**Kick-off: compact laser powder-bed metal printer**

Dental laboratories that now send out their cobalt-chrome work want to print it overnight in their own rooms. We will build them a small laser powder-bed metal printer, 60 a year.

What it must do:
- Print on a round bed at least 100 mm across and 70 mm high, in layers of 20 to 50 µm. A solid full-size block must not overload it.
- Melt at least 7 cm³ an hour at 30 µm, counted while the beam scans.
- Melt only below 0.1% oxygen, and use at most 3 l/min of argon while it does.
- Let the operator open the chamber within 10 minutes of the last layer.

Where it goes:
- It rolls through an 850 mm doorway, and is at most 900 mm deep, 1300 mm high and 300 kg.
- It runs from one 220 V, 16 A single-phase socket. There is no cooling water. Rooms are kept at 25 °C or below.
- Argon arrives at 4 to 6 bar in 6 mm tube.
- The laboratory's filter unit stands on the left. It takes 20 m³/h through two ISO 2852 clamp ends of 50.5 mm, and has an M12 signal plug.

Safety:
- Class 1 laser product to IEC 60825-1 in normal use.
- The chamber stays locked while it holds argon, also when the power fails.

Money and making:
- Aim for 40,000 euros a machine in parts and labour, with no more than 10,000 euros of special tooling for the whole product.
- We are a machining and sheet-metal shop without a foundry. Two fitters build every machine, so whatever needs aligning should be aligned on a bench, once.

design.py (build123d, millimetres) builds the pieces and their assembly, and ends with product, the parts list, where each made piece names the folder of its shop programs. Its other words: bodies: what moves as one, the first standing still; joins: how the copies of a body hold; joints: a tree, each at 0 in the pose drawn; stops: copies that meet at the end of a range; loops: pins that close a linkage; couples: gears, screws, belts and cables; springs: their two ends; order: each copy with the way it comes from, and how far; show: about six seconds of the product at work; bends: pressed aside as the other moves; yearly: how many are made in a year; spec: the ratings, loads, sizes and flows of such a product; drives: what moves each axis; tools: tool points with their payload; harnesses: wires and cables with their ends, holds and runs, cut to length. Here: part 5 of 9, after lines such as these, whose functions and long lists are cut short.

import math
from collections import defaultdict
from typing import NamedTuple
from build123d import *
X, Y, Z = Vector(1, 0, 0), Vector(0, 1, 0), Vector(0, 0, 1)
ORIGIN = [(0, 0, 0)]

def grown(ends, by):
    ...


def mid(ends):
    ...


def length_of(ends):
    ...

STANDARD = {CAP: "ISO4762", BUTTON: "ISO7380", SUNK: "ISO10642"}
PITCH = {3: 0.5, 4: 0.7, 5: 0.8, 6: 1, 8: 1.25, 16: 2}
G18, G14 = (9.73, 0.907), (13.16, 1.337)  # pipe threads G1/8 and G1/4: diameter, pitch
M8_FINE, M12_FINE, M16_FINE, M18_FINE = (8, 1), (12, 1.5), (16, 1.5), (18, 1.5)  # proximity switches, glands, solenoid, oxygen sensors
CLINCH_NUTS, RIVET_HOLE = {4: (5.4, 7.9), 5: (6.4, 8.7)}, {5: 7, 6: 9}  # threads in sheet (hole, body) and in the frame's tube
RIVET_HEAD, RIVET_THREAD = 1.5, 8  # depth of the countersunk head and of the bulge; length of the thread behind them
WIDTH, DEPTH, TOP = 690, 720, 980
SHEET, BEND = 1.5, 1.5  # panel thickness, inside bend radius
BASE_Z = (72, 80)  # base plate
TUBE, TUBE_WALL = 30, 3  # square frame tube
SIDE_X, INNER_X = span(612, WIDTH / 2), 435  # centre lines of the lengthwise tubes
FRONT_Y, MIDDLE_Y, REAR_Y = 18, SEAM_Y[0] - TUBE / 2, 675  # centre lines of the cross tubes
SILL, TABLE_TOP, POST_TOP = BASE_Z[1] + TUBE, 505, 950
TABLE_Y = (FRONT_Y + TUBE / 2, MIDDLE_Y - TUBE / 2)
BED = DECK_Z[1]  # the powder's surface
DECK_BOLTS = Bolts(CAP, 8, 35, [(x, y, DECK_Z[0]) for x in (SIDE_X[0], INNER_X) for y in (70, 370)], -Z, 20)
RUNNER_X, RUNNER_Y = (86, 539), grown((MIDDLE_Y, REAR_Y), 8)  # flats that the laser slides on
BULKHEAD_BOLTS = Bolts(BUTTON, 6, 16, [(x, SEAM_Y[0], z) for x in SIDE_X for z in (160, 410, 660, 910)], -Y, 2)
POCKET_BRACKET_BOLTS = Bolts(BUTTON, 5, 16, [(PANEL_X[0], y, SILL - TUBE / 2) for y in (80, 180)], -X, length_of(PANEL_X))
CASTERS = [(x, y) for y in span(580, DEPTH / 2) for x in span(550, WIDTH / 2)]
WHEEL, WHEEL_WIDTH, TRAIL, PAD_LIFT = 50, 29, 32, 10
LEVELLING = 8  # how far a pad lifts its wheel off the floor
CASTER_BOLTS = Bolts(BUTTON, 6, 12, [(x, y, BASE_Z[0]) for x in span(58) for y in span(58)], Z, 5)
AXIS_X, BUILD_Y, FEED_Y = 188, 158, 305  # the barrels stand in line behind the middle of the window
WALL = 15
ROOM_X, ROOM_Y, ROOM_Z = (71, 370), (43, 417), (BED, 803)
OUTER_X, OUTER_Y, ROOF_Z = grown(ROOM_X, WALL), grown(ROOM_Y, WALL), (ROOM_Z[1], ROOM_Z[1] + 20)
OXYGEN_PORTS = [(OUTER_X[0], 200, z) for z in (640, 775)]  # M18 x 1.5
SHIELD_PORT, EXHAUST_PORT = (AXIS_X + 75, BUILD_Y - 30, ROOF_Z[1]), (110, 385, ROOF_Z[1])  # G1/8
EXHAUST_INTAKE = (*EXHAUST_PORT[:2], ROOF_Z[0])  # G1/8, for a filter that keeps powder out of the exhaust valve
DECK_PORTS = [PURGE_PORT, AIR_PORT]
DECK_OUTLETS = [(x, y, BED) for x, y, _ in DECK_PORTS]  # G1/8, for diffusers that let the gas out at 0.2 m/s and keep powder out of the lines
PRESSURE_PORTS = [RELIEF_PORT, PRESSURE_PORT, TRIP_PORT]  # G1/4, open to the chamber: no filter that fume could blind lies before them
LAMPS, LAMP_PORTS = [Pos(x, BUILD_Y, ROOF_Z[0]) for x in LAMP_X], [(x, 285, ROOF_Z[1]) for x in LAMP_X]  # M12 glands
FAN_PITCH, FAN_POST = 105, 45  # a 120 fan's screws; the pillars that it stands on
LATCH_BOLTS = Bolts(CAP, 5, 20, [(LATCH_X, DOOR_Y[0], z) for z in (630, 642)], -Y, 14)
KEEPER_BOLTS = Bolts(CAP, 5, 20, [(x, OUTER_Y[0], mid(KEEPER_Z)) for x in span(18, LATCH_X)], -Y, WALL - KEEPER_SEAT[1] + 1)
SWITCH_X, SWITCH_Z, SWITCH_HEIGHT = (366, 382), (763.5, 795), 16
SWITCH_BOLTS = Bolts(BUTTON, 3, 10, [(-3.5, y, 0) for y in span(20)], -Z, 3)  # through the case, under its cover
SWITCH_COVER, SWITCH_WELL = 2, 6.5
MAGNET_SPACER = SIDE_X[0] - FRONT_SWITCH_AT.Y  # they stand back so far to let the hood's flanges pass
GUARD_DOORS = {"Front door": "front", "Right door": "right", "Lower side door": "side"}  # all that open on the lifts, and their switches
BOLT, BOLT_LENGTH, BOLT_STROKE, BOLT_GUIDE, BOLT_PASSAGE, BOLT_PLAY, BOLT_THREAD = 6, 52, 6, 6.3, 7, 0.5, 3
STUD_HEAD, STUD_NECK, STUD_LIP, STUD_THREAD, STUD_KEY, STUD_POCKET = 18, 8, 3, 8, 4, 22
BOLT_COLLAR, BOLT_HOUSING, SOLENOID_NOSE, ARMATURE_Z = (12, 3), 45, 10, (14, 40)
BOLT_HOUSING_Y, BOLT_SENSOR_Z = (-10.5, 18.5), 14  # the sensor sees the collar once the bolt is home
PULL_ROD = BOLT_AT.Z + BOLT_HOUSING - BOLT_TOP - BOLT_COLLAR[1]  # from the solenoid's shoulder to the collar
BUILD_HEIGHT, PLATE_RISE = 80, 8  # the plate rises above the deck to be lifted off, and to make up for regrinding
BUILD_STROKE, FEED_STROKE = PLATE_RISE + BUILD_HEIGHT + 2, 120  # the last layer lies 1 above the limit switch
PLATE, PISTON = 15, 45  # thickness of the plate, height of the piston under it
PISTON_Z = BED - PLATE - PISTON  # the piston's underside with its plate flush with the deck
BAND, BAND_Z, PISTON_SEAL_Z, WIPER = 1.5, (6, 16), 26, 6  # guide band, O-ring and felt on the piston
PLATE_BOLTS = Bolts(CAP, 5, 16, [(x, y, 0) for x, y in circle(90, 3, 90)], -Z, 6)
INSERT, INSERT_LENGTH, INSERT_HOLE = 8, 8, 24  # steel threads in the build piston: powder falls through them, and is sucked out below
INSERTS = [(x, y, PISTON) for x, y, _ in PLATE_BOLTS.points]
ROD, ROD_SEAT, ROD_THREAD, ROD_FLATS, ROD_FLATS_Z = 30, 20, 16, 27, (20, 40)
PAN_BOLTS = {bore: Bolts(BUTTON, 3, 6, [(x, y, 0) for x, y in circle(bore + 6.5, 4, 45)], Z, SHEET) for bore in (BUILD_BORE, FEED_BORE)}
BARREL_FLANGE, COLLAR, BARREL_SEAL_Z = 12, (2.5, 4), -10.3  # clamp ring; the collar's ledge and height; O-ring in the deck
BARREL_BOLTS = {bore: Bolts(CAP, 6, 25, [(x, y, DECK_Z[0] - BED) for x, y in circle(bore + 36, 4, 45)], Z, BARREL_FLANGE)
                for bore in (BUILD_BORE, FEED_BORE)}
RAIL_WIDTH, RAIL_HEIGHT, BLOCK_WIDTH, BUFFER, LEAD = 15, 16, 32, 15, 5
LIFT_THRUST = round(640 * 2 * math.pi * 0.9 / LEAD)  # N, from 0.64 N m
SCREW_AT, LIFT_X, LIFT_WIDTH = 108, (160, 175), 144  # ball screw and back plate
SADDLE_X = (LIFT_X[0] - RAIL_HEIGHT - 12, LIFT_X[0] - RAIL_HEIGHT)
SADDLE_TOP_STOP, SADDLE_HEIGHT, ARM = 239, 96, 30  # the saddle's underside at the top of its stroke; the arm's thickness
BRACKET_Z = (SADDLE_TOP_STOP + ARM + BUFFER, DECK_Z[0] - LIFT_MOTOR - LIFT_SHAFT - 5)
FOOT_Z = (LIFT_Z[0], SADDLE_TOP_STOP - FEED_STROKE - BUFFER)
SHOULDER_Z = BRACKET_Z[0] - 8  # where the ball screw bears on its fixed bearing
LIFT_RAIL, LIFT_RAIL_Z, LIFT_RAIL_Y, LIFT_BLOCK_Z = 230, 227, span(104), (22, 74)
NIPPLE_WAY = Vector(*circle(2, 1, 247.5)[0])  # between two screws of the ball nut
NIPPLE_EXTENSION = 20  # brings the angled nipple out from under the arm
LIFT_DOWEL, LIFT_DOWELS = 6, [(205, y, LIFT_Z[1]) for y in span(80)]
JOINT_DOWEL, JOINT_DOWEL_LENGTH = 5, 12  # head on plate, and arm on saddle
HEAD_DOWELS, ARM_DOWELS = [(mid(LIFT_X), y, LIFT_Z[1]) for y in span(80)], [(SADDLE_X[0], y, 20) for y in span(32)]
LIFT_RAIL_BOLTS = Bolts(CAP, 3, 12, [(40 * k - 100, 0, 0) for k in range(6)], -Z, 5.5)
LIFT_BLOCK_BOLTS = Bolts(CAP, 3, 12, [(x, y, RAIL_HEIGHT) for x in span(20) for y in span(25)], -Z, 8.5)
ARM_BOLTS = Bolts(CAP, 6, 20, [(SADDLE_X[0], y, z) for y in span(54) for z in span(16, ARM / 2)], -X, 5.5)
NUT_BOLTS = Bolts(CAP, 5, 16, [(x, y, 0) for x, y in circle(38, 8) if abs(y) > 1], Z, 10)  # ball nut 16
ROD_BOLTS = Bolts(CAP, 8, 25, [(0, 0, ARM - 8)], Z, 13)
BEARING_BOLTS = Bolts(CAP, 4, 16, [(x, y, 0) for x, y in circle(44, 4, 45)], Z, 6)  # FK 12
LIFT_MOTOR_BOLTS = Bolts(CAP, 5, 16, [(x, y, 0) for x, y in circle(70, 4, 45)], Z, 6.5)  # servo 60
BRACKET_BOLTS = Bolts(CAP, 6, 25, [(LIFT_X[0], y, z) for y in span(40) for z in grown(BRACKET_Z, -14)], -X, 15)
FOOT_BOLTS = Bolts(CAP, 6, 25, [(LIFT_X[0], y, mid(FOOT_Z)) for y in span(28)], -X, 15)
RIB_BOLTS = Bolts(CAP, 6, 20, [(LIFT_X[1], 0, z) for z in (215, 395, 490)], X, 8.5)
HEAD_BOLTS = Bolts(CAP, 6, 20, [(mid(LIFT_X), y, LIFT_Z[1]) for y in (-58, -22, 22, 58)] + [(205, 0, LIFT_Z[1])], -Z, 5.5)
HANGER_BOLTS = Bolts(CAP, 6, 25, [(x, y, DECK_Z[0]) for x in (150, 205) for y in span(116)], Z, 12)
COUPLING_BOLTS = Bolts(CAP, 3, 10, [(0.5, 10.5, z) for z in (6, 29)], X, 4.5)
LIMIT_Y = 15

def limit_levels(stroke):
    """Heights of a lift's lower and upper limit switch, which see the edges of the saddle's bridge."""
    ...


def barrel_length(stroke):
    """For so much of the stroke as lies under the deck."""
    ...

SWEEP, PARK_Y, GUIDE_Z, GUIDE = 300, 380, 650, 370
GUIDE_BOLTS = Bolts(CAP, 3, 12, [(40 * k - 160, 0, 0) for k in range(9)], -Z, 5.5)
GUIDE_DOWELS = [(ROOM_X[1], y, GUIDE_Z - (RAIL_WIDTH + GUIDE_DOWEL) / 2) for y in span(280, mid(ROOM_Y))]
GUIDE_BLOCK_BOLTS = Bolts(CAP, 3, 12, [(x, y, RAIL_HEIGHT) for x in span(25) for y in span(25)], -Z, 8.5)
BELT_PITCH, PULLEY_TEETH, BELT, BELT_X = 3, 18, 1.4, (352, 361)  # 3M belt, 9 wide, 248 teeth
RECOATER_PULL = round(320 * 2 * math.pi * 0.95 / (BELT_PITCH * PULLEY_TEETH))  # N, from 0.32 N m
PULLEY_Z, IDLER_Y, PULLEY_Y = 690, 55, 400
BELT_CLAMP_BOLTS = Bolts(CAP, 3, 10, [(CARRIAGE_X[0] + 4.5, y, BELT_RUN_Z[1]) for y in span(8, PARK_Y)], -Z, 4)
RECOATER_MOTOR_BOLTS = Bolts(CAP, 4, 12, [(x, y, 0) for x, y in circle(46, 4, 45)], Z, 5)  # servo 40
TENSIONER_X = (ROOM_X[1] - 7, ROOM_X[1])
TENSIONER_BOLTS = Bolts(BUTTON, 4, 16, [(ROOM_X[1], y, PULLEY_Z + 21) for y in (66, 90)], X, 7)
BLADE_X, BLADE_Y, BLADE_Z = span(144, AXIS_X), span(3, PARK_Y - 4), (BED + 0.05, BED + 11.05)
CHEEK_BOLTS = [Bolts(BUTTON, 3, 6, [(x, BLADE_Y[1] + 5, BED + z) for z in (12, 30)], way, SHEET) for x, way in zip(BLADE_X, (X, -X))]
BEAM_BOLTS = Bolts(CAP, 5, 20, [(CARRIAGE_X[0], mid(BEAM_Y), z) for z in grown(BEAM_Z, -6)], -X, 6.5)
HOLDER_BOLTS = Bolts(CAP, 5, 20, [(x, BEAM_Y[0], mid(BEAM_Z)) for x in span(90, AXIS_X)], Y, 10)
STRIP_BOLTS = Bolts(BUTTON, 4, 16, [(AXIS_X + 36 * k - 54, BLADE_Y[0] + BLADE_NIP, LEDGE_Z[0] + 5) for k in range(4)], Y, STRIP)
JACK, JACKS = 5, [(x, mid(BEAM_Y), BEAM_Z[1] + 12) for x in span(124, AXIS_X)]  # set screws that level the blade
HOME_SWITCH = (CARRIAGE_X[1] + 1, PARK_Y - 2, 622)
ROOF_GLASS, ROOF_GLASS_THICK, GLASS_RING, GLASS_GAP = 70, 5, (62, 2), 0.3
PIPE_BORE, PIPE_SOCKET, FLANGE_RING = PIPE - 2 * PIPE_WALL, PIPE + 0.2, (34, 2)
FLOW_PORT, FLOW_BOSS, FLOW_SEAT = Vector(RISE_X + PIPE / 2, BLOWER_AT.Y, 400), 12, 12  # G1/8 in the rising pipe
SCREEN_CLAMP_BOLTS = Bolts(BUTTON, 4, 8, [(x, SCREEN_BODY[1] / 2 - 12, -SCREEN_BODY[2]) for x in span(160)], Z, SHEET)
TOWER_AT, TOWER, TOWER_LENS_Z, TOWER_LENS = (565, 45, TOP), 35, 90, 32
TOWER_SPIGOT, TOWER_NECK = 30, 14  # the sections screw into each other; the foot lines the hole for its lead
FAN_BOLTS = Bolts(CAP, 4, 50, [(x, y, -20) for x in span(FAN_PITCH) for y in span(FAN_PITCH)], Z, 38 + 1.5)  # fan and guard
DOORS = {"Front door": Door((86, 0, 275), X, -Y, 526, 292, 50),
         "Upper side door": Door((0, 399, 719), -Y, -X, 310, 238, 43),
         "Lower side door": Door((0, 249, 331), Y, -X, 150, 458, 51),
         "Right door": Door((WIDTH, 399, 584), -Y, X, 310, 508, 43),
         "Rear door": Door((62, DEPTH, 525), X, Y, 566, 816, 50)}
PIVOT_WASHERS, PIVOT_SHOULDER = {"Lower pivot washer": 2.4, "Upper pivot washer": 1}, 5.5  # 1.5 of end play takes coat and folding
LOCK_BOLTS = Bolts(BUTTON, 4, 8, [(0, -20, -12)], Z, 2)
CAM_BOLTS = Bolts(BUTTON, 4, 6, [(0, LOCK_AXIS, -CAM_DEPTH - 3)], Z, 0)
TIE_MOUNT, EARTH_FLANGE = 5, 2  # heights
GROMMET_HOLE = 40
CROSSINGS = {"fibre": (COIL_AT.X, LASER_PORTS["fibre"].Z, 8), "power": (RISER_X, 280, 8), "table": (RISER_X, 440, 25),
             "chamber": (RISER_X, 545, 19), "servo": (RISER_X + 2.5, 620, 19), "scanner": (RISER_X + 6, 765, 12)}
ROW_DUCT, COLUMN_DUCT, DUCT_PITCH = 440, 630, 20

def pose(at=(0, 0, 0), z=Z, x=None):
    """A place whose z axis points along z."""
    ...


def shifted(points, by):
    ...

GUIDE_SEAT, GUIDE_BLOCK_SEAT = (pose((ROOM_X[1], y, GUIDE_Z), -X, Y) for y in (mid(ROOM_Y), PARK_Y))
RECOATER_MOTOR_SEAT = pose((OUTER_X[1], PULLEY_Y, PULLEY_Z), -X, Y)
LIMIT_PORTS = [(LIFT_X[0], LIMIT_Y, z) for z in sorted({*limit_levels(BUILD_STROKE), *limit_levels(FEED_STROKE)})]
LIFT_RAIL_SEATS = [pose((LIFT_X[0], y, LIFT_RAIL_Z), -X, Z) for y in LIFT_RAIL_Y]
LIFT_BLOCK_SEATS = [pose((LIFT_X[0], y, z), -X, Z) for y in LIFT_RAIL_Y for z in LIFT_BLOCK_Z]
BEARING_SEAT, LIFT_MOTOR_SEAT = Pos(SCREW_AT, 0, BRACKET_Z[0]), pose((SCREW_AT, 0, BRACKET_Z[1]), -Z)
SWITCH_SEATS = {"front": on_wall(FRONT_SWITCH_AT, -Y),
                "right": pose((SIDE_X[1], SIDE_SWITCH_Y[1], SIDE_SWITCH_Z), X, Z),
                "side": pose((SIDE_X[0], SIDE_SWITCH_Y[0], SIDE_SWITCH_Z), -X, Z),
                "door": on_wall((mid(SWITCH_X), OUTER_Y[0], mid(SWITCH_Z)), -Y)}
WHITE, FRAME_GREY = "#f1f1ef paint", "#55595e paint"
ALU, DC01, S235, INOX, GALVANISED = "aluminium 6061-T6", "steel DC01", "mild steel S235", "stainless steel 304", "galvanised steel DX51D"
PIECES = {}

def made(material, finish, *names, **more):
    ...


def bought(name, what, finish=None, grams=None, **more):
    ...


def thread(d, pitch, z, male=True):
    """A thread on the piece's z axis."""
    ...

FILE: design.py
def ports(d, pitch, points, way, depth):
    """Tapped holes that start at the points."""
    return [{"male": False, "d": d, "pitch": pitch, "from": list(p), "to": list(Vector(p) + way * depth)} for p in points]


def threads_for(bolts, depth):
    """The tapped holes that a bought unit has for a joint."""
    return ports(bolts.d, PITCH[bolts.d], bolts.points, bolts.way, depth)


bought("Nut M4", "ISO4032 M4")
bought("Nut M5", "ISO4032 M5")
bought("Clinch nut", "CLINCH M5")
bought("Clinch nut M4", "CLINCH M4")
for size in RIVET_HOLE:
    bought(f"Rivet nut M{size}", f"countersunk blind rivet nut M{size}, steel, grip 3", "zinc steel", set=True,
           threads=ports(size, PITCH[size], [Z * (-TUBE_WALL - RIVET_HEAD)], -Z, RIVET_THREAD))
bought("Cable gland", "GLAND M16")
bought("Lamp gland", "GLAND M12")
bought("Thin nut M16", "ISO4035 M16x1.5")
bought("Thin nut M8", "ISO4035 M8x1")
bought("Sealing nut", "steel sealing nut M8 x 1 with polyamide insert", "zinc steel", 5, threads=thread(*M8_FINE, (0, 6.5), male=False))
bought("Buffer", "polyurethane stop buffer 10 x 15 with M4 stud", "black plastic", 4, threads=thread(4, 0.7, (0, -6)))
bought("Proximity switch", "inductive proximity sensor M8, range 2 on all metals, PNP, 24 V", "stainless steel", 20, threads=thread(8, 1, (0, 42)))

made(S235, FRAME_GREY, "Base plate", "Left base rail", "Right base rail", "Cross rail", "Front post", "Middle post", "Table rail",
     "Deck pad", "Laser runner", "Switch tab")
bought("Tube plug", "ribbed end plug for square tube 30 x 3", "black plastic", material="LDPE")
CASTER = "levelling swivel caster, wheel 50, plate 73 x 73, 250 kg"
bought("Caster plate", CASTER, "blackened steel", 260)
bought("Caster body", CASTER, "#8b8b8b paint", 400, threads=[{"male": False, "d": 12, "pitch": 1.75, "from": [0, 18, 18], "to": [0, 18, 52]}])
bought("Caster wheel", CASTER, "#2b2b2b plastic", 70, material="PA6")
bought("Caster pad", CASTER, "#2b2b2b plastic", 60, threads=thread(12, 1.75, (7.5, 40)))

BLACK_ANODISED, TOOLING_PLATE = "#2f2f30 anodised aluminium", "aluminium tooling plate"
made(TOOLING_PLATE, "nickel", "Deck", threads=ports(*G18, DECK_PORTS, Z, 10) + ports(*G18, DECK_OUTLETS, -Z, 8))
made(TOOLING_PLATE, "aluminium", "Chamber roof", threads=ports(*G18, [SHIELD_PORT, EXHAUST_PORT], -Z, 10)
     + ports(*G18, [EXHAUST_INTAKE], Z, 8) + ports(*G14, PRESSURE_PORTS, -Z, 15) + ports(*M12_FINE, LAMP_PORTS, -Z, 12))
made(TOOLING_PLATE, "aluminium", "Lift plate", threads=ports(*M8_FINE, LIMIT_PORTS, X, length_of(LIFT_X)))
made(ALU, "aluminium", "Left wall", threads=ports(*M18_FINE, OXYGEN_PORTS, X, WALL))
made(ALU, "aluminium", "Right wall", threads=ports(*M8_FINE, [(ROOM_X[1], *HOME_SWITCH[1:])], X, WALL))
made(ALU, "aluminium", "Rear wall", "Feed plate", "Lift head", "Lift rib", "Motor bracket",
     "Lift foot", "Lift saddle", "Lift arm", "Build barrel ring", "Feed barrel ring",
     "Tensioner", "Recoater carriage", "Belt clamp", "Recoater beam", "Blade holder",
     "Inlet nozzle", "Suction hood", "Pipe saddle", "Collimator rest", "Clamp cap")
made(ALU, BLACK_ANODISED, "Front wall", "Chamber door", "Window frame", "Window shroud", "Scanner stand", "Scanner block")
made(S235, "blackened steel", "Lower hinge block", "Upper hinge block")
made("aluminium 6063-T6", "aluminium", "Heat sink")
made(ALU, "aluminium", "Build piston", threads=ports(ROD_THREAD, PITCH[ROD_THREAD], [Z * -PLATE_RISE], Z, 26)
     + ports(INSERT, PITCH[INSERT], INSERTS, -Z, INSERT_HOLE - 2))
made(ALU, "aluminium", "Feed piston", threads=ports(ROD_THREAD, PITCH[ROD_THREAD], ORIGIN, Z, 26))
made(INOX, "stainless steel", "Piston rod", threads=thread(16, 2, grown((PISTON_Z - SADDLE_TOP_STOP - ARM + 14,) * 2, 10)))
made(INOX, "stainless steel", "Build barrel", "Feed barrel", "Blade strip", "Rail cover", "Gas stub", "Outlet pipe", "Return pipe",
     "Supply pipe", "Pipe flange", "Chute flange", "Chute trough", "Chute cheek", "Chute ferrule", "Build pan", "Feed pan", "Blade cheek")
made(INOX, "stainless steel", "Sensor boss", threads=ports(*G18, [Z * FLOW_BOSS], -Z, 10))
made(INOX, "stainless steel", "Door stud", threads=thread(STUD_THREAD, PITCH[STUD_THREAD], (-2.5, -14)))
made(INOX, "stainless steel", "Shot bolt")
made(S235, "zinc steel", "Bolt collar")
made("spring steel", "steel", "Bolt spring")
made(ALU, "aluminium", "Bolt housing", threads=ports(*M16_FINE, [Z * BOLT_HOUSING], -Z, SOLENOID_NOSE + 2)
     + ports(*M8_FINE, [(0, BOLT_HOUSING_Y[1], BOLT_SENSOR_Z)], -Y, 12))
made("stainless steel 316L", "stainless steel", "Build plate")
made("felt", "felt", "Build wiper", "Feed wiper")
made("silicone", "#b8482e rubber", "Blade", "Chute gasket")
made("silicone", "black rubber", "Glass gasket")

bought("Chamber cord", "endless FKM O-ring cord 2, 1360 long", "black rubber", material="rubber FKM")
bought("Corner cord", "FKM O-ring cord 2 x 258", "black rubber", material="rubber FKM")
bought("Door gasket", "endless silicone sponge cord 6, 882 long", "black rubber", material="silicone")
bought("Oxygen sensor", "oxygen sensor 0 to 25%, M18 x 1.5, 24 V, 4-20 mA", "stainless steel", 90, threads=thread(18, 1.5, (0, -14)))
bought("Trace oxygen sensor", "zirconia oxygen sensor 10 to 2000 ppm, M18 x 1.5, 24 V, 4-20 mA", "stainless steel", 90,
       threads=thread(18, 1.5, (0, -14)))
bought("Pressure sensor", "pressure transmitter 0 to 100 mbar, G1/4, 24 V, 4-20 mA", "stainless steel", 90, threads=thread(*G14, (0, -12)))
bought("Flow sensor", "thermal gas flow sensor 0.5 to 20 m/s, G1/8, 24 V, 4-20 mA", "stainless steel", 70, threads=thread(*G18, (0, -7)))
bought("Exhaust filter", "sintered bronze filter 5 um, 30 x 60, G1/8", "brass", 95, threads=thread(*G18, (0, -6)))
bought("Pressure switch", "diaphragm pressure switch, opens at 70 mbar, G1/4, 24 V 2 A", "brass", 110, threads=thread(*G14, (0, -12)))
bought("Air pump", "diaphragm air pump 10 l/min with intake filter and non-return valve, 24 V 6 W, push-in 6", "#30343a plastic", 190)
bought("Fan post", f"hexagon spacer M4 x {FAN_POST}, male-female, steel", "zinc steel",
       threads=thread(4, 0.7, (0, -7)) + thread(4, 0.7, (FAN_POST, 3), male=False))
bought("Purge diffuser", "sintered stainless diffuser 5 um, 13.5 x 38, closed top, G1/8", "stainless steel", 25, threads=thread(*G18, (0, -6)))
bought("Relief valve", "relief valve 50 mbar, G1/4 to push-in 8", "brass", 60, threads=thread(*G14, (0, -10)))
bought("Tube fitting", "push-in fitting G1/8 for tube 6", "nickel", 14, threads=thread(*G18, (0, -7)))
bought("Exhaust fitting", "push-in fitting G1/8 for tube 8", "nickel", 14, threads=thread(*G18, (0, -7)))
bought("Chamber lamp", "sealed LED bar lamp 24 V 4 W", "white plastic", 60)
bought("Thermal switch", "bimetal thermostat, opens at 50 C, M4 stud, 24 V", "brass", 10, threads=thread(4, 0.7, (0, -6)))
bought("Door glass", "laser safety window 180 x 210 x 6, OD 6+ at 1070 nm", "#020403 plastic", 570, material="glass")
bought("Hinge pin", "ISO2338 5x40")
bought("Hinge bush", "polymer sleeve bearing 5 x 7 x 15", "#4a4a48 plastic", material="acetal (POM)")
bought("Door stop", "self-adhesive polyurethane buffer pad 7 x 15 x 32, 95 Shore A", "black rubber", material="rubber PU")
bought("Sill seal", "self-adhesive EPDM sponge strip 11 x 9, 341 long", "black rubber", material="foam")
bought("Eye bolt M8x13", "lifting eye bolt DIN 580 M8, 140 kg", "zinc steel", threads=thread(8, 1.25, (0, -13)))
bought("Washer M8", "ISO7089 M8")
bought("Washer M4", "ISO7089 M4")
bought("Nylon washer", "NYLON M5")
bought("Door magnet", "coded magnet insert 10 x 3 for the interlock switch", "nickel", 2)
LATCH = "over-centre compression lever latch, stainless, 150 long"
bought("Latch base", LATCH, "#ecebe6 paint", 130, threads=threads_for(LATCH_BOLTS, 7))
bought("Latch lever", LATCH, "#ecebe6 paint", 150)
bought("Latch pawl", LATCH, "#ecebe6 paint", 40)
bought("Latch keeper", "keeper 35 x 22 x 48 for the lever latch, stainless", "#ecebe6 paint", 190, threads=threads_for(KEEPER_BOLTS, 12))
bought("Door switch", "coded magnetic safety interlock switch, 2 channels, 24 V", "#d4d4d4 plastic", 25)
bought("Switch cover", "press-on screw cover 31.5 x 16 of the coded interlock", "#d4d4d4 plastic", material="PA6")
bought("Coded magnet", "coded magnet in a self-adhesive case 31.5 x 16", "#d4d4d4 plastic", 15)
bought("Magnet spacer", f"self-adhesive spacer plate 31.5 x 16 x {MAGNET_SPACER:g}", "#d4d4d4 plastic", material="PA6")
SOLENOID = "tubular pull solenoid actuator 25 x 50 with closed back, stroke 6, 5 N, 24 V 7 W continuous"
bought("Bolt solenoid", SOLENOID, "zinc steel", 140, threads=thread(*M16_FINE, (0, -SOLENOID_NOSE)))
bought("Bolt plunger", SOLENOID, "steel", 25, threads=thread(BOLT_THREAD, PITCH[BOLT_THREAD], (-PULL_ROD, -PULL_ROD - 9)))
O_RINGS = {"Build barrel seal": (128, 2), "Feed barrel seal": (138, 2), "Build piston seal": (114.5, 3), "Feed piston seal": (124.5, 3),
           "Motor seal": (30, 1.5), "Roof glass seal": GLASS_RING, "Flange seal": FLANGE_RING}
for ring, (bore, cord) in O_RINGS.items():
    bought(ring, f"ORING {bore}x{cord}")
PIECES["Build piston seal"]["material"] = "rubber FKM"  # the melt heats this piston

LIFT_GUIDE, BALL_SCREW = "miniature linear guide 15, rail 230 with two blocks", "ball screw 16 x 5, C5, preloaded nut, ends for FK12"
FIXED_BEARING, LIFT_SERVO = "ball screw support bearing unit FK12", "AC servo motor 60 frame, 220 V 200 W, 0.64 N m, brake, absolute encoder"
bought("Build guide band", "PTFE guide tape 10 x 1.5, 370 long", "#7a6248 plastic", material="PTFE", flexible=True)
bought("Feed guide band", "PTFE guide tape 10 x 1.5, 402 long", "#7a6248 plastic", material="PTFE", flexible=True)
bought("Lift rail", LIFT_GUIDE, "steel", 245)
bought("Lift block", LIFT_GUIDE, "steel", 59, threads=threads_for(LIFT_BLOCK_BOLTS, 5))
bought("Ball screw", BALL_SCREW, "steel", 300, threads=thread(12, 1, (24, 36)))
bought("Ball nut", BALL_SCREW, "steel", 190, threads=ports(6, 1, [NIPPLE_WAY * 24 - Z * 5], -NIPPLE_WAY, 7))
bought("Grease nipple", "grease nipple DIN 71412 B, 45 degrees, M6 taper", "zinc steel", threads=thread(6, 1, (0, -5)))
bought("Nipple extension", f"grease nipple extension M6 x {NIPPLE_EXTENSION}, hexagon 8", "zinc steel",
       threads=thread(6, 1, (0, -5)) + ports(6, 1, [Z * NIPPLE_EXTENSION], -Z, 7))
bought("Thread insert", "key-locking thread insert M5 in M8 x 8, stainless", "stainless steel",
       threads=thread(INSERT, PITCH[INSERT], (0, INSERT_LENGTH)) + thread(5, 0.8, (0, INSERT_LENGTH), male=False))
bought("Circlip", "circlip DIN 471 10 x 1", "blackened steel", flexible=True)
bought("Lift dowel", "ISO2338 6x20")
bought("Joint dowel", f"ISO2338 {JOINT_DOWEL}x{JOINT_DOWEL_LENGTH}")
bought("Fixed bearing housing", FIXED_BEARING, "blackened steel", 200)
bought("Fixed bearing ring", FIXED_BEARING, "steel", 45)
bought("Bearing locknut", "bearing locknut M12 x 1 with locking screw", "blackened steel", 12, threads=thread(12, 1, (0, 8), male=False))
bought("Foot bearing outer ring", "BEARING 6000")
bought("Foot bearing inner ring", "BEARING 6000")
bought("Coupling", "clamping bellows coupling 30 x 35, bores 10 and 14, 5 N m", "aluminium", 45, threads=threads_for(COUPLING_BOLTS, 8))
bought("Lift motor", LIFT_SERVO, "black paint", 1300)
bought("Lift motor shaft", LIFT_SERVO, "steel", 95)
bought("Stop post", "hexagon spacer M4 x 30, male-female, steel", "zinc steel",
       threads=thread(4, 0.7, (0, -8)) + thread(4, 0.7, (30, 20), male=False))

GUIDE_UNIT = "miniature linear guide 15, stainless, rail 370 with one long block, preloaded"
RECOATER_SERVO = "AC servo motor 40 frame, 220 V 100 W, 0.32 N m, shaft seal, absolute encoder"
bought("Recoater rail", GUIDE_UNIT, "stainless steel", 390)
bought("Recoater block", GUIDE_UNIT, "stainless steel", 92, threads=threads_for(GUIDE_BLOCK_BOLTS, 5))
bought("Rail dowel", "ISO2338 4x10")
for brush in ("Cover brush", "Wall brush"):
    bought(brush, "self-adhesive strip brush 19 x 372, antistatic nylon bristles", "black plastic", material="PA6", flexible=True)
bought("Recoater motor", RECOATER_SERVO, "black paint", 450)
bought("Recoater motor shaft", RECOATER_SERVO, "steel", 50)
bought("Drive pulley", "timing pulley 3M, 18 teeth, bore 8, long hub", "aluminium", 20,
       threads=[{"male": False, "d": 4, "pitch": 0.7, "from": [4, 0, 14], "to": [10.5, 0, 14]}])
bought("Idler pulley", "flanged idler pulley 16.4 x 12 with ball bearings, bore 5", "aluminium", 10)
bought("Idler screw", "shoulder screw 5 x 13, M4", "steel", threads=thread(4, 0.7, (0, -6)))
bought("Belt", "timing belt 744-3M-9", "black rubber", 18, material="rubber PU")
bought("Pulley set screw", "ISO4026 M4x6")
bought("Jack screw", "ISO4026 M5x12")

GALVO, SCAN_LENS = "galvanometer scanner motor with 10 mm mirror for 1070 nm, 15 V", "F-theta lens, f 254, 1070 nm, M85 x 1"
bought("Galvanometer", GALVO, "#27405e paint", 85)
bought("Scan mirror", GALVO, "chrome", 10)
bought("Scan lens", SCAN_LENS, "black paint", 300, threads=thread(85, 1, (0, 7)))
bought("Scan lens glass", SCAN_LENS, "clear", 250, material="glass")
bought("Roof glass", "fused silica window 70 x 5, coated for 1070 nm", "clear", 42, material="glass")
bought("Shroud plug", "ISO4026 M6x6")
bought("Stand dowel", "ISO2338 5x16")
bought("Collimator", "fibre collimator, f 75, with focus ring and QBH clamping socket", "black paint", 320)
bought("Fibre plug", "QBH plug of the laser's delivery fibre", "nickel", 180)

BLOWER = "gas-tight radial blower with brushless motor 220 V 400 W, 40 m3/h, 40 mbar"
VALVE = "butterfly valve DN25 with 50.5 clamp ends and detent lever"
bought("Blower", BLOWER, "aluminium", 3600)
bought("Blower impeller", BLOWER, "aluminium", 400)
bought("Hose sleeve", "silicone hose 32 x 4, 38 long", "#2a55a8 rubber", material="silicone")
bought("Hose clip", "worm-drive hose clip 32 to 50", "stainless steel", 11)
bought("Earthing strap", "stainless earthing strap 12 x 0.4, 115 long", "stainless steel", material=INOX, flexible=True)
bought("Earthing clamp", "tensioning head for an earthing strap, with terminal to 6 mm2", "nickel", 30)
bought("Clamp gasket", "clamp gasket ISO 2852 DN25, silicone", "white rubber", material="silicone")
bought("Ferrule clamp half", "half of a bolted ferrule clamp ISO 2852, 50.5", "stainless steel", 85,
       threads=[{"male": False, "d": 6, "pitch": 1, "from": [-38, 1, 0], "to": [-38, 9, 0]}])
bought("Overflow valve", VALVE, "stainless steel", 600)
bought("Overflow valve lever", VALVE, "#24468c plastic", 60)
bought("Bottle clamp", "hinged ferrule clamp ISO 2852, 50.5, with wing nut", "stainless steel", 170)
bought("Powder bottle", "stainless powder bottle 1 l with 50.5 clamp neck", "stainless steel", 700)

made(DC01, WHITE, "Front hood", "Rear hood", "Front roof", "Rear roof", "Door recess", "Control recess", "Port pocket", "Door strike",
     "Screen clamp", "Optics lid", "Air duct half", *DOORS)
made(S235, WHITE, "Pivot block")
made(GALVANISED, "zinc steel", "Bulkhead", "Cable tray", "Cable bar", "Cable shelf", "Cable bracket", "Backplate", "Gas panel", "Pocket bracket",
     "Bottle stand", "Fibre tray")
made(ALU, BLACK_ANODISED, "Badge sleeve")
made("acrylic", "#ffffff plastic", "Badge disc")
made("FR4", "green plastic", "Interface board")

LOCK_UNIT, COMPUTER = "flush cabinet lock 91 x 30, keyed, quarter turn with detent", "panel computer with 12.1 inch touch screen, 24 V 40 W"
bought("Lock body", LOCK_UNIT, "#262626 paint", 90, threads=threads_for(LOCK_BOLTS, 8))
bought("Lock handle", LOCK_UNIT, "#2d2d2d paint", 35, threads=threads_for(CAM_BOLTS, 8))
bought("Lock cam", LOCK_UNIT, "zinc steel", 20)
bought("Lock strap", "fixing strap for the flush cabinet lock", "zinc steel", 18)
bought("Pivot screw", f"shoulder screw 6 x {PIVOT_SHOULDER}, M5", "stainless steel", threads=thread(5, 0.8, (0, -8)))
for title, leaf in DOORS.items():
    bought(f"{title} seal", f"self-adhesive soft EPDM sponge wedge strip 8 x 3.5, {2 * (leaf.width + leaf.height)} long", "black rubber",
           material="foam")
for title, height in PIVOT_WASHERS.items():
    bought(title, f"nylon spacer 6.2 x 10 x {height}", "black plastic", material="PA6")
bought("Panel computer", COMPUTER, "#f4f4f4 paint", 2300,
       threads=threads_for(SCREEN_CLAMP_BOLTS._replace(points=[(x, y * k, z) for x, y, z in SCREEN_CLAMP_BOLTS.points for k in (1, -1)]), 9))
bought("Touch screen", COMPUTER, "#010101 plastic", 230, material="glass")
STOP_UNIT, TOWER_UNIT = "emergency stop button 22, latching, twist release, 2 NC contacts", "LED signal tower 35, red, yellow, green, 24 V 3 W"
bought("Stop switch", STOP_UNIT, "#262626 plastic", 35, threads=thread(22, 1, (0, -14)))
bought("Stop button", STOP_UNIT, "#fb4308 plastic", 15)
bought("Enabling switch", "three-position enabling switch for a 22 hole, 2 contacts, 24 V", "#262626 plastic", 30,
       threads=thread(22, 1, (0, -14)))
bought("USB socket", "USB-A panel socket for a 22 hole", "#303030 plastic", 18, threads=thread(22, 1, (0, -14)))
bought("Panel nut", "panel nut M22 x 1", "black plastic", 3, threads=thread(22, 1, (0, 5), male=False))
bought("Badge lamp", "round LED backlight lamp 58, 24 V 1 W", "white plastic", 20)
TOWER_THREAD = thread(TOWER_SPIGOT, 1, (0, -5))
bought("Tower base", TOWER_UNIT, "#e6e4e0 plastic", 120, threads=ports(TOWER_SPIGOT, 1, [(0, 0, TOWER_LENS_Z)], -Z, 7))
for section, colour in (("Green lamp", "#06e214"), ("Yellow lamp", "#f6f400"), ("Red lamp", "#fb2c04")):
    bought(section, TOWER_UNIT, f"{colour} plastic", 25, threads=TOWER_THREAD + ports(TOWER_SPIGOT, 1, [(0, 0, TOWER_LENS)], -Z, 7))
bought("Tower cap", "screw-on end cap 35 for the tower", "#e6e4e0 plastic", 8, threads=TOWER_THREAD)
FAN, ISOLATOR = "axial fan 120 x 38 with brushless motor, 24 V 6 W", "lockable main isolator switch, 2 poles, 250 V 25 A"
bought("Vent grille", "louvred filter vent 158 x 158 with mat, clip-in, for a 125 cut-out", "#e4e4e2 plastic", 190, material="ABS",
       threads=threads_for(FAN_BOLTS, 10))
bought("Finger guard", "finger guard 119 x 119", "black plastic", material="PA6")
bought("Fan frame", FAN, "black plastic", 200)
bought("Fan impeller", FAN, "black plastic", 80)
bought("Isolator", ISOLATOR, "#f2c800 plastic", 160)
bought("Isolator knob", ISOLATOR, "#c81e14 plastic", 20)
bought("Bulkhead union", "push-in bulkhead union for tube 6, M16 x 1.5", "nickel", 30, threads=thread(16, 1.5, (0, -20)))
bought("Exhaust union", "push-in bulkhead union for tube 8, M16 x 1.5", "nickel", 30, threads=thread(16, 1.5, (0, -20)))
bought("Filter socket", "M12 panel socket, 5 pins, M16 x 1.5", "nickel", 20, threads=thread(16, 1.5, (0, -14)))

bought("Fibre laser", "air-cooled ytterbium fibre laser module with mains unit, 300 W beam at 1070 nm, fibre 3 m, 220 V 1200 W",
       "#3a3d42 paint", 18000)
bought("Air duct seal", "self-adhesive EPDM sponge strip 10 x 4, 600 long", "black rubber", material="foam")
for *_, bore in CROSSINGS.values():
    bought(f"Grommet {bore}", f"split sealing grommet for a {GROMMET_HOLE} hole, bore {bore}", "black rubber", material="rubber EPDM")
bought("Nut M6", "ISO4032 M6")
bought("Lock washer", "serrated lock washer DIN 6798 A, M6", "zinc steel")
bought("Lock washer M4", "serrated lock washer DIN 6798 A, M4", "zinc steel")
bought("Tie mount", "self-adhesive cable tie mount 19 x 19", "white plastic", material="PA6")
bought("Earth stud", "flanged earthing weld stud M6 x 12", "copper", material=S235, threads=thread(6, 1, (EARTH_FLANGE, 14)))
bought("Backplate spacer", "hexagon spacer M6 x 12, male-female, steel", "zinc steel",
       threads=thread(6, 1, (0, -9)) + thread(6, 1, (12, 3), male=False))
bought("Gas panel spacer", "hexagon spacer M5 x 20, male-female, steel", "zinc steel",
       threads=thread(5, 0.8, (0, -10)) + thread(5, 0.8, (20, 3), male=False))
bought("Board spacer", "hexagon spacer M3 x 10, male-female, brass", "brass",
       threads=thread(3, 0.5, (0, -5)) + thread(3, 0.5, (10, 3), male=False))
bought("Pressure regulator", "gas pressure regulator 0.1 to 1 bar with gauge, push-in 6", "#b8bcc0 paint", 220)
bought("Flow meter", "float flow meter 0.5 to 5 l/min argon with needle valve, push-in 6", "clear", 130)
bought("Solenoid valve", "2/2 solenoid valve, normally closed, seat 1, 24 V 5 W, push-in 6", "#30343a plastic", 170)
bought("Exhaust valve", "2/2 solenoid valve, normally closed, seat 6, 0 to 0.3 bar, 24 V 5 W, push-in 8", "#30343a plastic", 180)
bought("DIN rail", "DIN rail 35 x 7.5, 420 long", "zinc steel", 140)
for kind, length in (("Row", ROW_DUCT), ("Column", COLUMN_DUCT)):
    bought(f"{kind} duct", f"slotted wiring duct 25 x 50, {length} long", "#8d9296 plastic", material="PVC")
    bought(f"{kind} duct lid", f"lid for wiring duct 25, {length} long", "#8d9296 plastic", material="PVC")
bought("Main breaker", "circuit breaker C16, 2 poles, 230 V", "#e8e8e4 plastic", 220)
bought("Branch breaker", "circuit breaker C10, 1 pole, 230 V", "#e8e8e4 plastic", 110)
bought("Contactor", "contactor 18 A, 3 poles with mirror contact, coil 24 V", "#55595c plastic", 480)
bought("Safety relay", "configurable safety relay 24 V, 4 two-channel inputs, 8 safe outputs of 2 A, 2 contacts", "#f2c800 plastic", 260)
bought("Control supply", "DIN rail power supply 220 V to 24 V 240 W", "aluminium", 850)
bought("Circuit protector", "electronic circuit protector 24 V, 5 channels, each set from 1 to 4 A", "#9a9da0 plastic", 130)

bought("Scanner supply", "DIN rail power supply 220 V to +15 V and -15 V 150 W", "aluminium", 750)
bought("Terminal strip", "strip of 17 feed-through and 3 earth terminals 4 mm2", "#9a9da0 plastic", 200)
bought("Signal terminals", "strip of 20 double-deck terminals 2.5 mm2", "#9a9da0 plastic", 280)
bought("Earth terminals", "strip of 10 earth terminals 4 mm2", "#7cb82f plastic", 160)
bought("Mains filter", "DIN rail mains filter 250 V 16 A", "aluminium", 380)
bought("Servo drive", "AC servo drive 220 V 200 W with safe torque off, safe speed and brake output", "#2c2f33 plastic", 800)
bought("Mirror driver", "galvanometer servo driver, +15 V and -15 V", "#27405e paint", 180)
bought("Motion controller", "motion controller, 4 axes, two-channel guard input, Ethernet, 24 V", "#44484d paint", 550)
bought("Scan card", "scan and laser controller, Ethernet, 24 V", "#44484d paint", 300)


# ================================================================ Places, joins and order of assembly
PLACES, BODIES, JOINS, ORDER = defaultdict(list), defaultdict(list, frame=[]), [], []
JOINTS, STOPS, COUPLES, DRIVES, SPRINGS, LOOPS = [], [], [], [], [], []
HERE, FANS = Location(), {}


def place(name, at=HERE, body="frame"):
    """Gives a piece one copy at each place, and returns the copies' names."""
    names = []
    for spot in at if isinstance(at, list) else [at]:
        PLACES[name].append(spot)
        names.append(f"{name}-{len(PLACES[name])}")
    BODIES[body] += names
    return names


def put(steps, names, way=None, travel=40, then=(), **how):
    """One step: the copies come in from that way; `then` is the rest of their way, from there outward."""
    if then:
        how["path"] = [[round(v, 4) + 0 for v in move] for move in (way * travel, *then)]
    elif way is not None:
        how.update({"from": [round(v, 6) + 0 for v in way], "travel": travel})
    steps.append({"put": names, **how})
    return names


def fit(steps, name, way=None, travel=40, at=HERE, body="frame", to=None, by=None, **how):
    """Places a piece, puts it in as one step, and joins it to the copy (or, one by one, the copies) named."""
    names = put(steps, place(name, at, body), way, travel, **how)
    if to:
        join(by, names, to)
    return names


def fit_group(steps, name, own_steps, way=None, travel=40, **how):
    steps.append({"group": name, "steps": own_steps})
    put(steps, [f"@{name}"], way, travel, **how)


def join(kind, names, others):
    JOINS.extend([a, b, kind] for a, b in zip(names, [others] * len(names) if isinstance(others, str) else others))


def way_of(at, way):
    return (at * Pos(way)).position - at.position


def screw(steps, bolts, at=HERE, body="frame", travel=None, singly=False, then=()):
    """Puts in the screws of a joint, at one place or several; singly, where each is reached from another side."""
    name, spots = f"{bolts.kind} M{bolts.d}x{bolts.length}", at if isinstance(at, list) else [at]
    if bolts.kind in STANDARD:
        bought(name, f"{STANDARD[bolts.kind]} M{bolts.d}x{bolts.length}")
    heads = [spot * pose(p, -bolts.way) for spot in spots for p in shifted(bolts.points, bolts.way * -bolts.grip)]
    for some in heads if singly else [heads]:
        fit(steps, name, way_of(spots[0], -bolts.way), travel or bolts.length + 4, some, body, then=then)


def joint(name, kind, at, axis, limits=None, on="frame", **more):
    """A joint that moves the body of the same name."""
    JOINTS.append({"name": name, "type": kind, "on": on, "moves": name, "at": [round(v, 4) for v in at],
                   "axis": [round(v, 6) + 0 for v in axis], **({"range": list(limits)} if limits else {}), **more})


def stop(name, at, *between):
    STOPS.append({"joint": name, "at": at, "between": list(between)})


def copies(name, piece):
    return [spot * piece for spot in PLACES[name]]


def clinch(steps, bolts, at, sheet, thickness):
    """Presses the nuts of a joint into the far side of a sheet."""
    spots = [at * pose(p, bolts.way) for p in shifted(bolts.points, bolts.way * thickness)]
    fit(steps, f"Clinch nut M{bolts.d}", way_of(at, bolts.way), 8, spots, to=sheet, by="press")


def fit_switch(steps, name):
    seat, out = SWITCH_SEATS[name], way_of(SWITCH_SEATS[name], Z)
    switch = fit(steps, "Door switch", out, at=seat)
    screw(steps, SWITCH_BOLTS, seat)
    fit(steps, "Switch cover", out, at=seat * Pos(0, 0, SWITCH_HEIGHT - SWITCH_COVER), to=switch, by="press")


def fit_fan(steps, name, seat):
    """A fan and its guard, behind their seat."""
    out = way_of(seat, Z)
    fan = put(steps, place("Fan frame", seat) + place("Fan impeller", seat, name), -out)
    fit(steps, "Finger guard", -out, at=seat)
    screw(steps, FAN_BOLTS, seat)
    joint(name, "hinge", seat.position - out * 38, -out)
    DRIVES.append({"joint": name, "by": fan, "rated": 0.012, "peak": 0.02, "speed": 16200, "brake": False})
    FANS[name] = fan[0]


def lay_out_frame():
    """MIG-welded table on its base plate, then the casters."""
    low, high, base = SILL - TUBE / 2, TABLE_TOP - TUBE / 2, "Base plate-1"
    fit(ORDER, "Base plate")
    sides = fit(ORDER, "Left base rail", Z, to=base, by="weld") + fit(ORDER, "Right base rail", Z, to=base, by="weld")
    sills = fit(ORDER, "Cross rail", Z, at=[Pos(WIDTH / 2, y, low) for y in (FRONT_Y, MIDDLE_Y, REAR_Y)], to=base, by="weld")
    front = fit(ORDER, "Front post", Z, at=[Pos(x, FRONT_Y, SILL) for x in SIDE_X], to=sides, by="weld")
    middle = fit(ORDER, "Middle post", Z, at=[Pos(x, MIDDLE_Y, SILL) for x in SIDE_X], to=sides, by="weld")
    ties = fit(ORDER, "Cross rail", -Y, at=[Pos(WIDTH / 2, y, high) for y in (FRONT_Y, MIDDLE_Y)])
    for k in (0, 1):
        join("weld", sills, sides[k])
        join("weld", ties, [front[k], middle[k]])
    rails = fit(ORDER, "Table rail", Z, at=[Pos(x, mid(TABLE_Y), high) for x in (SIDE_X[1], INNER_X, SIDE_X[0])])
    right, inner, left = rails
    join("weld", rails, [front[1], ties[0], front[0]])
    join("weld", rails, [middle[1], ties[1], middle[0]])
    fit(ORDER, "Deck pad", Z, at=[Pos(p) for p in DECK_BOLTS.points], to=[left, left, inner, inner], by="weld")
    runners = fit(ORDER, "Laser runner", Z, at=[Pos(x, mid(RUNNER_Y), SILL) for x in RUNNER_X], to=sills[1], by="weld")
    join("weld", runners, sills[2])
    fit(ORDER, "Switch tab", Y, at=SWITCH_SEATS["front"], to=front[1], by="weld")
    fit(ORDER, "Switch tab", -Z, at=[SWITCH_SEATS["right"], SWITCH_SEATS["side"]], to=[right, left], by="weld")
    fit(ORDER, "Tube plug", Z, at=[Pos(x, y, z) for y, z in ((FRONT_Y, TABLE_TOP), (MIDDLE_Y, POST_TOP)) for x in SIDE_X], to=front + middle,
        by="press")
    fit(ORDER, "Rivet nut M6", Y, 20, [pose(p, Y) for p in BULKHEAD_BOLTS.points], to=[middle[0]] * 4 + [middle[1]] * 4, by="stake")
    fit(ORDER, "Rivet nut M5", X, 20, [pose(p, X) for p in POCKET_BRACKET_BOLTS.points], to=sides[0], by="stake")
    fit(ORDER, "Pocket bracket", X)
    screw(ORDER, POCKET_BRACKET_BOLTS)
    for name in GUARD_DOORS.values():
        fit_switch(ORDER, name)

    for k, (x, y) in enumerate(CASTERS, 1):
        swivel, wheel, pad, axle, spindle = f"caster {k}", f"wheel {k}", f"levelling pad {k}", (x, y - TRAIL, WHEEL / 2), (x, y + 18, PAD_LIFT)
        plate, fork = place("Caster plate", Pos(x, y)), place("Caster body", Pos(x, y), swivel)
        foot = place("Caster pad", Pos(spindle), pad)
        put(ORDER, plate + fork + foot + place("Caster wheel", pose(axle, X), wheel), -X if x < WIDTH / 2 else X, 130)
        for pair, side in ((CASTER_BOLTS.points[:2], -X), (CASTER_BOLTS.points[2:], X)):
            screw(ORDER, CASTER_BOLTS._replace(points=pair), Pos(x, y), then=[side * 30, Y * math.copysign(130, y - DEPTH / 2)])
        joint(swivel, "hinge", (x, y, BASE_Z[0]), Z)
        joint(wheel, "hinge", axle, X, on=swivel)
        # In its last turns the pad itself lifts the machine off the wheel.
        joint(pad, "screw", spindle, -Z, (0, round((PAD_LIFT + LEVELLING) / 1.75 * 360)), on=swivel, pitch=1.75)


def lay_out_lift(steps, name, y, bore, stroke, drop, rise=0):
    """A barrel, its piston, and the lift under it. At the top of its stroke the plate is `rise` above the deck; it stands `drop` lower."""
    lift, rotor, title = f"{name} lift", f"{name} screw", name.capitalize()
    axis, rim = Pos(AXIS_X, y), Pos(AXIS_X, y, BED)
    carriage, crown = axis * Pos(0, 0, SADDLE_TOP_STOP - drop), axis * Pos(0, 0, PISTON_Z + rise - drop)

    def on_screw(z):
        return axis * Pos(SCREW_AT, 0, z)

    tube = []
    fit(tube, f"{title} barrel", at=rim)
    fit(tube, f"{title} barrel seal", at=rim * Pos(0, 0, BARREL_SEAL_Z), in_place="opened")
    fit_group(steps, f"{name} barrel", tube, -Z)
    fit(steps, f"{title} barrel ring", -Z, 200, rim)
    screw(steps, BARREL_BOLTS[bore], rim)

    plunger = []
    fit(plunger, f"{title} piston", at=crown, body=lift)
    if name == "build":
        fit(plunger, "Thread insert", Z, at=[crown * pose(p, -Z) for p in INSERTS], body=lift)
    fit(plunger, "Piston rod", -Z, at=carriage * Pos(0, 0, ARM), body=lift)
    fit(plunger, f"{title} guide band", at=crown * Pos(0, 0, BAND_Z[0]), body=lift, in_place="opened")
    fit(plunger, f"{title} piston seal", at=crown * Pos(0, 0, PISTON_SEAL_Z), body=lift, in_place="opened")
    fit(plunger, f"{title} wiper", Z, at=crown * Pos(0, 0, PISTON - WIPER + 0.25), body=lift)
    fit(plunger, f"{title} plate", Z, at=crown * Pos(0, 0, PISTON), body=lift)
    screw(plunger, PLATE_BOLTS, crown * Pos(0, 0, PISTON), lift)
    fit_group(steps, f"{name} piston", plunger, -Z, 200)
    end = rim * Pos(0, 0, -barrel_length(stroke - rise))
    fit(steps, f"{title} pan", -Z, 260, end)
    screw(steps, PAN_BOLTS[bore], end)

    unit = []
    back, = fit(unit, "Lift plate", at=axis)
    fit(unit, "Joint dowel", Z, at=[axis * Pos(p) for p in shifted(HEAD_DOWELS, Z * -JOINT_DOWEL_LENGTH / 2)], to=back, by="press")
    fit(unit, "Lift rib", X, at=axis)
    screw(unit, RIB_BOLTS, axis)
    hanger, = fit(unit, "Lift head", Z, at=axis)
    screw(unit, HEAD_BOLTS, axis)
    fit(unit, "Lift dowel", Z, at=[axis * Pos(p) for p in LIFT_DOWELS], to=hanger, by="press")
    rails, blocks = [axis * seat for seat in LIFT_RAIL_SEATS], [carriage * seat for seat in LIFT_BLOCK_SEATS]
    fit(unit, "Lift rail", -X, at=rails)
    screw(unit, LIFT_RAIL_BOLTS, rails)
    fit(unit, "Lift block", -Z, 260, blocks, lift)
    slide = []
    arm, = fit(slide, "Lift arm", at=carriage, body=lift)
    fit(slide, "Joint dowel", X, 20, [carriage * pose(p, X) for p in shifted(ARM_DOWELS, X * -JOINT_DOWEL_LENGTH / 2)], lift, arm, "press")
    saddle, = fit(slide, "Lift saddle", X, at=carriage, body=lift)
    screw(slide, ARM_BOLTS, carriage, lift)
    fit_group(unit, f"{name} saddle", slide, -X)
    screw(unit, LIFT_BLOCK_BOLTS, blocks, lift)
    head = []
    fit(head, "Motor bracket", at=axis)
    _, ring = put(head, place("Fixed bearing housing", axis * BEARING_SEAT) + place("Fixed bearing ring", axis * BEARING_SEAT, rotor), -Z)
    screw(head, BEARING_BOLTS, axis * BEARING_SEAT)
    upper, = fit(head, "Buffer", -Z, at=axis * pose((mid(SADDLE_X) + 2, 0, BRACKET_Z[0]), -Z))
    fit_group(unit, f"{name} motor bracket", head, -X, 200)
    screw(unit, BRACKET_BOLTS, axis)
    spindle, nut = put(unit, place("Ball screw", on_screw(SHOULDER_Z), rotor) + place("Ball nut", carriage * Pos(SCREW_AT, 0), lift), -Z, 260)
    screw(unit, NUT_BOLTS, carriage * Pos(SCREW_AT, 0), lift)
    toward_door = Z.cross(NIPPLE_WAY) * (1 if name == "build" else -1)  # the front door, or the lower side door
    port = carriage * pose(Vector(SCREW_AT, 0, -5) + NIPPLE_WAY * 24, NIPPLE_WAY, toward_door)
    fit(unit, "Nipple extension", NIPPLE_WAY, 12, port, lift)
    fit(unit, "Grease nipple", NIPPLE_WAY, 12, port * Pos(0, 0, NIPPLE_EXTENSION), lift)
    fit(unit, "Bearing locknut", Z, 80, on_screw(BRACKET_Z[0] + 18), rotor)
    _, inner = put(unit, place("Foot bearing outer ring",
                               on_screw(FOOT_Z[0] + 2)) + place("Foot bearing inner ring", on_screw(FOOT_Z[0] + 2), rotor), -Z)
    join("press", [inner], spindle)
    fit(unit, "Circlip", at=on_screw(FOOT_Z[0] + 1), body=rotor, in_place="opened")
    foot = []
    fit(foot, "Lift foot", at=axis)
    post = axis * Pos(mid(SADDLE_X) + 2, 0, FOOT_Z[1])
    if stroke < FEED_STROKE:
        fit(foot, "Stop post", Z, at=post)
    lower, = fit(foot, "Buffer", Z, at=post * Pos(0, 0, FEED_STROKE - stroke))
    fit_group(unit, f"{name} foot", foot, -Z, 90)
    screw(unit, FOOT_BOLTS, axis)
    hubs = []
    coupling = fit(hubs, "Coupling", at=on_screw(SHOULDER_Z + 38), body=rotor, to=spindle, by="clamp")
    screw(hubs, COUPLING_BOLTS, on_screw(SHOULDER_Z + 38), rotor)
    fit_group(unit, f"{name} coupling", hubs, Z, 60)
    motor = put(unit, place("Lift motor", axis * LIFT_MOTOR_SEAT) + place("Lift motor shaft", axis * LIFT_MOTOR_SEAT, rotor), Z, 200)
    join("clamp", coupling, motor[1])
    screw(unit, LIFT_MOTOR_BOLTS, axis * LIFT_MOTOR_SEAT)
    fit(unit, "Proximity switch", X, at=[axis * pose((SADDLE_X[1] + 1, LIMIT_Y, z), X) for z in limit_levels(stroke)])
    fit(unit, "Thin nut M8", X, at=[axis * pose((LIFT_X[1], LIMIT_Y, z), X, Z) for z in limit_levels(stroke)])
    fit_group(steps, lift, unit, -Z, 450)
    screw(steps, HANGER_BOLTS, axis, travel=40, singly=True)
    screw(steps, ROD_BOLTS, carriage, lift)

    joint(lift, "slide", (AXIS_X + LIFT_X[0], y, LIFT_RAIL_Z), Z, (drop - stroke, drop))
    joint(rotor, "hinge", (AXIS_X + SCREW_AT, y, SHOULDER_Z), Z)
    stop(lift, drop - stroke, saddle, lower)
    stop(lift, drop, saddle, upper)
    COUPLES.append({"follows": rotor, "drive": lift, "ratio": -360 / LEAD, "between": [spindle, nut], "unit": True})
    DRIVES.append({"joint": lift, "by": motor, "rated": LIFT_THRUST, "peak": 3 * LIFT_THRUST, "speed": 20, "brake": True})


def lay_out_recoater():
    """Rail, belt drive, carriage and blade, built up on the right wall."""
    steps, body = [], "recoater"
    wall, = fit(steps, "Right wall")
    fit(steps, "Rail dowel", -X, at=[pose(p, X) for p in shifted(GUIDE_DOWELS, X * -3)], to=wall, by="press")
    fit(steps, "Recoater rail", -X, at=GUIDE_SEAT)
    screw(steps, GUIDE_BOLTS, GUIDE_SEAT)
    fit(steps, "Recoater block", Y, 100, GUIDE_BLOCK_SEAT, body)
    drive = []
    motor = put(drive, place("Recoater motor", RECOATER_MOTOR_SEAT) + place("Recoater motor shaft", RECOATER_MOTOR_SEAT, "drive pulley"))
    fit(drive, "Motor seal", -X, at=RECOATER_MOTOR_SEAT * Pos(0, 0, 0.6))
    fit(drive, "Drive pulley", -X, at=RECOATER_MOTOR_SEAT, body="drive pulley")
    fit(drive, "Pulley set screw", Y, at=RECOATER_MOTOR_SEAT * pose((10, 0, 14), X), body="drive pulley")
    fit_group(steps, "recoater drive", drive, X, 60)
    screw(steps, RECOATER_MOTOR_BOLTS, RECOATER_MOTOR_SEAT)
    fit(steps, "Tensioner", -X)
    screw(steps, TENSIONER_BOLTS)
    stud = pose((TENSIONER_X[0], IDLER_Y, PULLEY_Z), -X)
    fit(steps, "Idler pulley", -X, at=stud * Pos(0, 0, 0.5), body="idler")
    fit(steps, "Idler screw", -X, at=stud)
    # The endless belt is laid over the drive pulley, and the idler screwed in within its loop
    fit(steps, "Belt", at=pose((BELT_X[0], (IDLER_Y + PULLEY_Y) / 2, PULLEY_Z), X, Y), in_place="wound")
    arm = []
    fit(arm, "Recoater carriage", body=body)
    fit(arm, "Recoater beam", -X, body=body)
    screw(arm, BEAM_BOLTS, body=body)
    fit(arm, "Blade holder", -Y, body=body)
    screw(arm, HOLDER_BOLTS, body=body)
    fit(arm, "Jack screw", Z, at=[Pos(p) for p in JACKS], body=body)
    fit(arm, "Blade", -Y, body=body)
    fit(arm, "Blade strip", -Y, body=body)
    screw(arm, STRIP_BOLTS, body=body)
    for x, bolts in zip((BLADE_X[0] - SHEET, BLADE_X[1]), CHEEK_BOLTS):
        fit(arm, "Blade cheek", -bolts.way, at=Pos(x, 0), body=body)
        screw(arm, bolts, body=body)
    fit_group(steps, "recoater arm", arm, -X)
    screw(steps, GUIDE_BLOCK_BOLTS, GUIDE_BLOCK_SEAT, body)
    fit(steps, "Belt clamp", -X, body=body)
    screw(steps, BELT_CLAMP_BOLTS, body=body)
    fit(steps, "Proximity switch", X, at=pose(HOME_SWITCH, X))
    fit(steps, "Sealing nut", X, at=pose((OUTER_X[1], *HOME_SWITCH[1:]), X))
    fit(steps, "Wall brush", -Y, 400, to=wall, by="glue")

    joint(body, "slide", (ROOM_X[1], PARK_Y, GUIDE_Z), -Y, (0, SWEEP))
    joint("drive pulley", "hinge", (mid(BELT_X), PULLEY_Y, PULLEY_Z), -X)
    joint("idler", "hinge", (mid(BELT_X), IDLER_Y, PULLEY_Z), -X)
    COUPLES.append({"follows": "drive pulley", "drive": body, "between": ["Drive pulley-1", "Belt clamp-1"], "belt": "Belt-1",
                    "ratio": 360 / (BELT_PITCH * PULLEY_TEETH)})
    COUPLES.append({"follows": "idler", "drive": "drive pulley", "between": ["Idler pulley-1", "Drive pulley-1"], "belt": "Belt-1"})
    DRIVES.append({"joint": body, "by": motor, "rated": RECOATER_PULL, "peak": 3 * RECOATER_PULL, "speed": 200, "brake": False})
    return steps
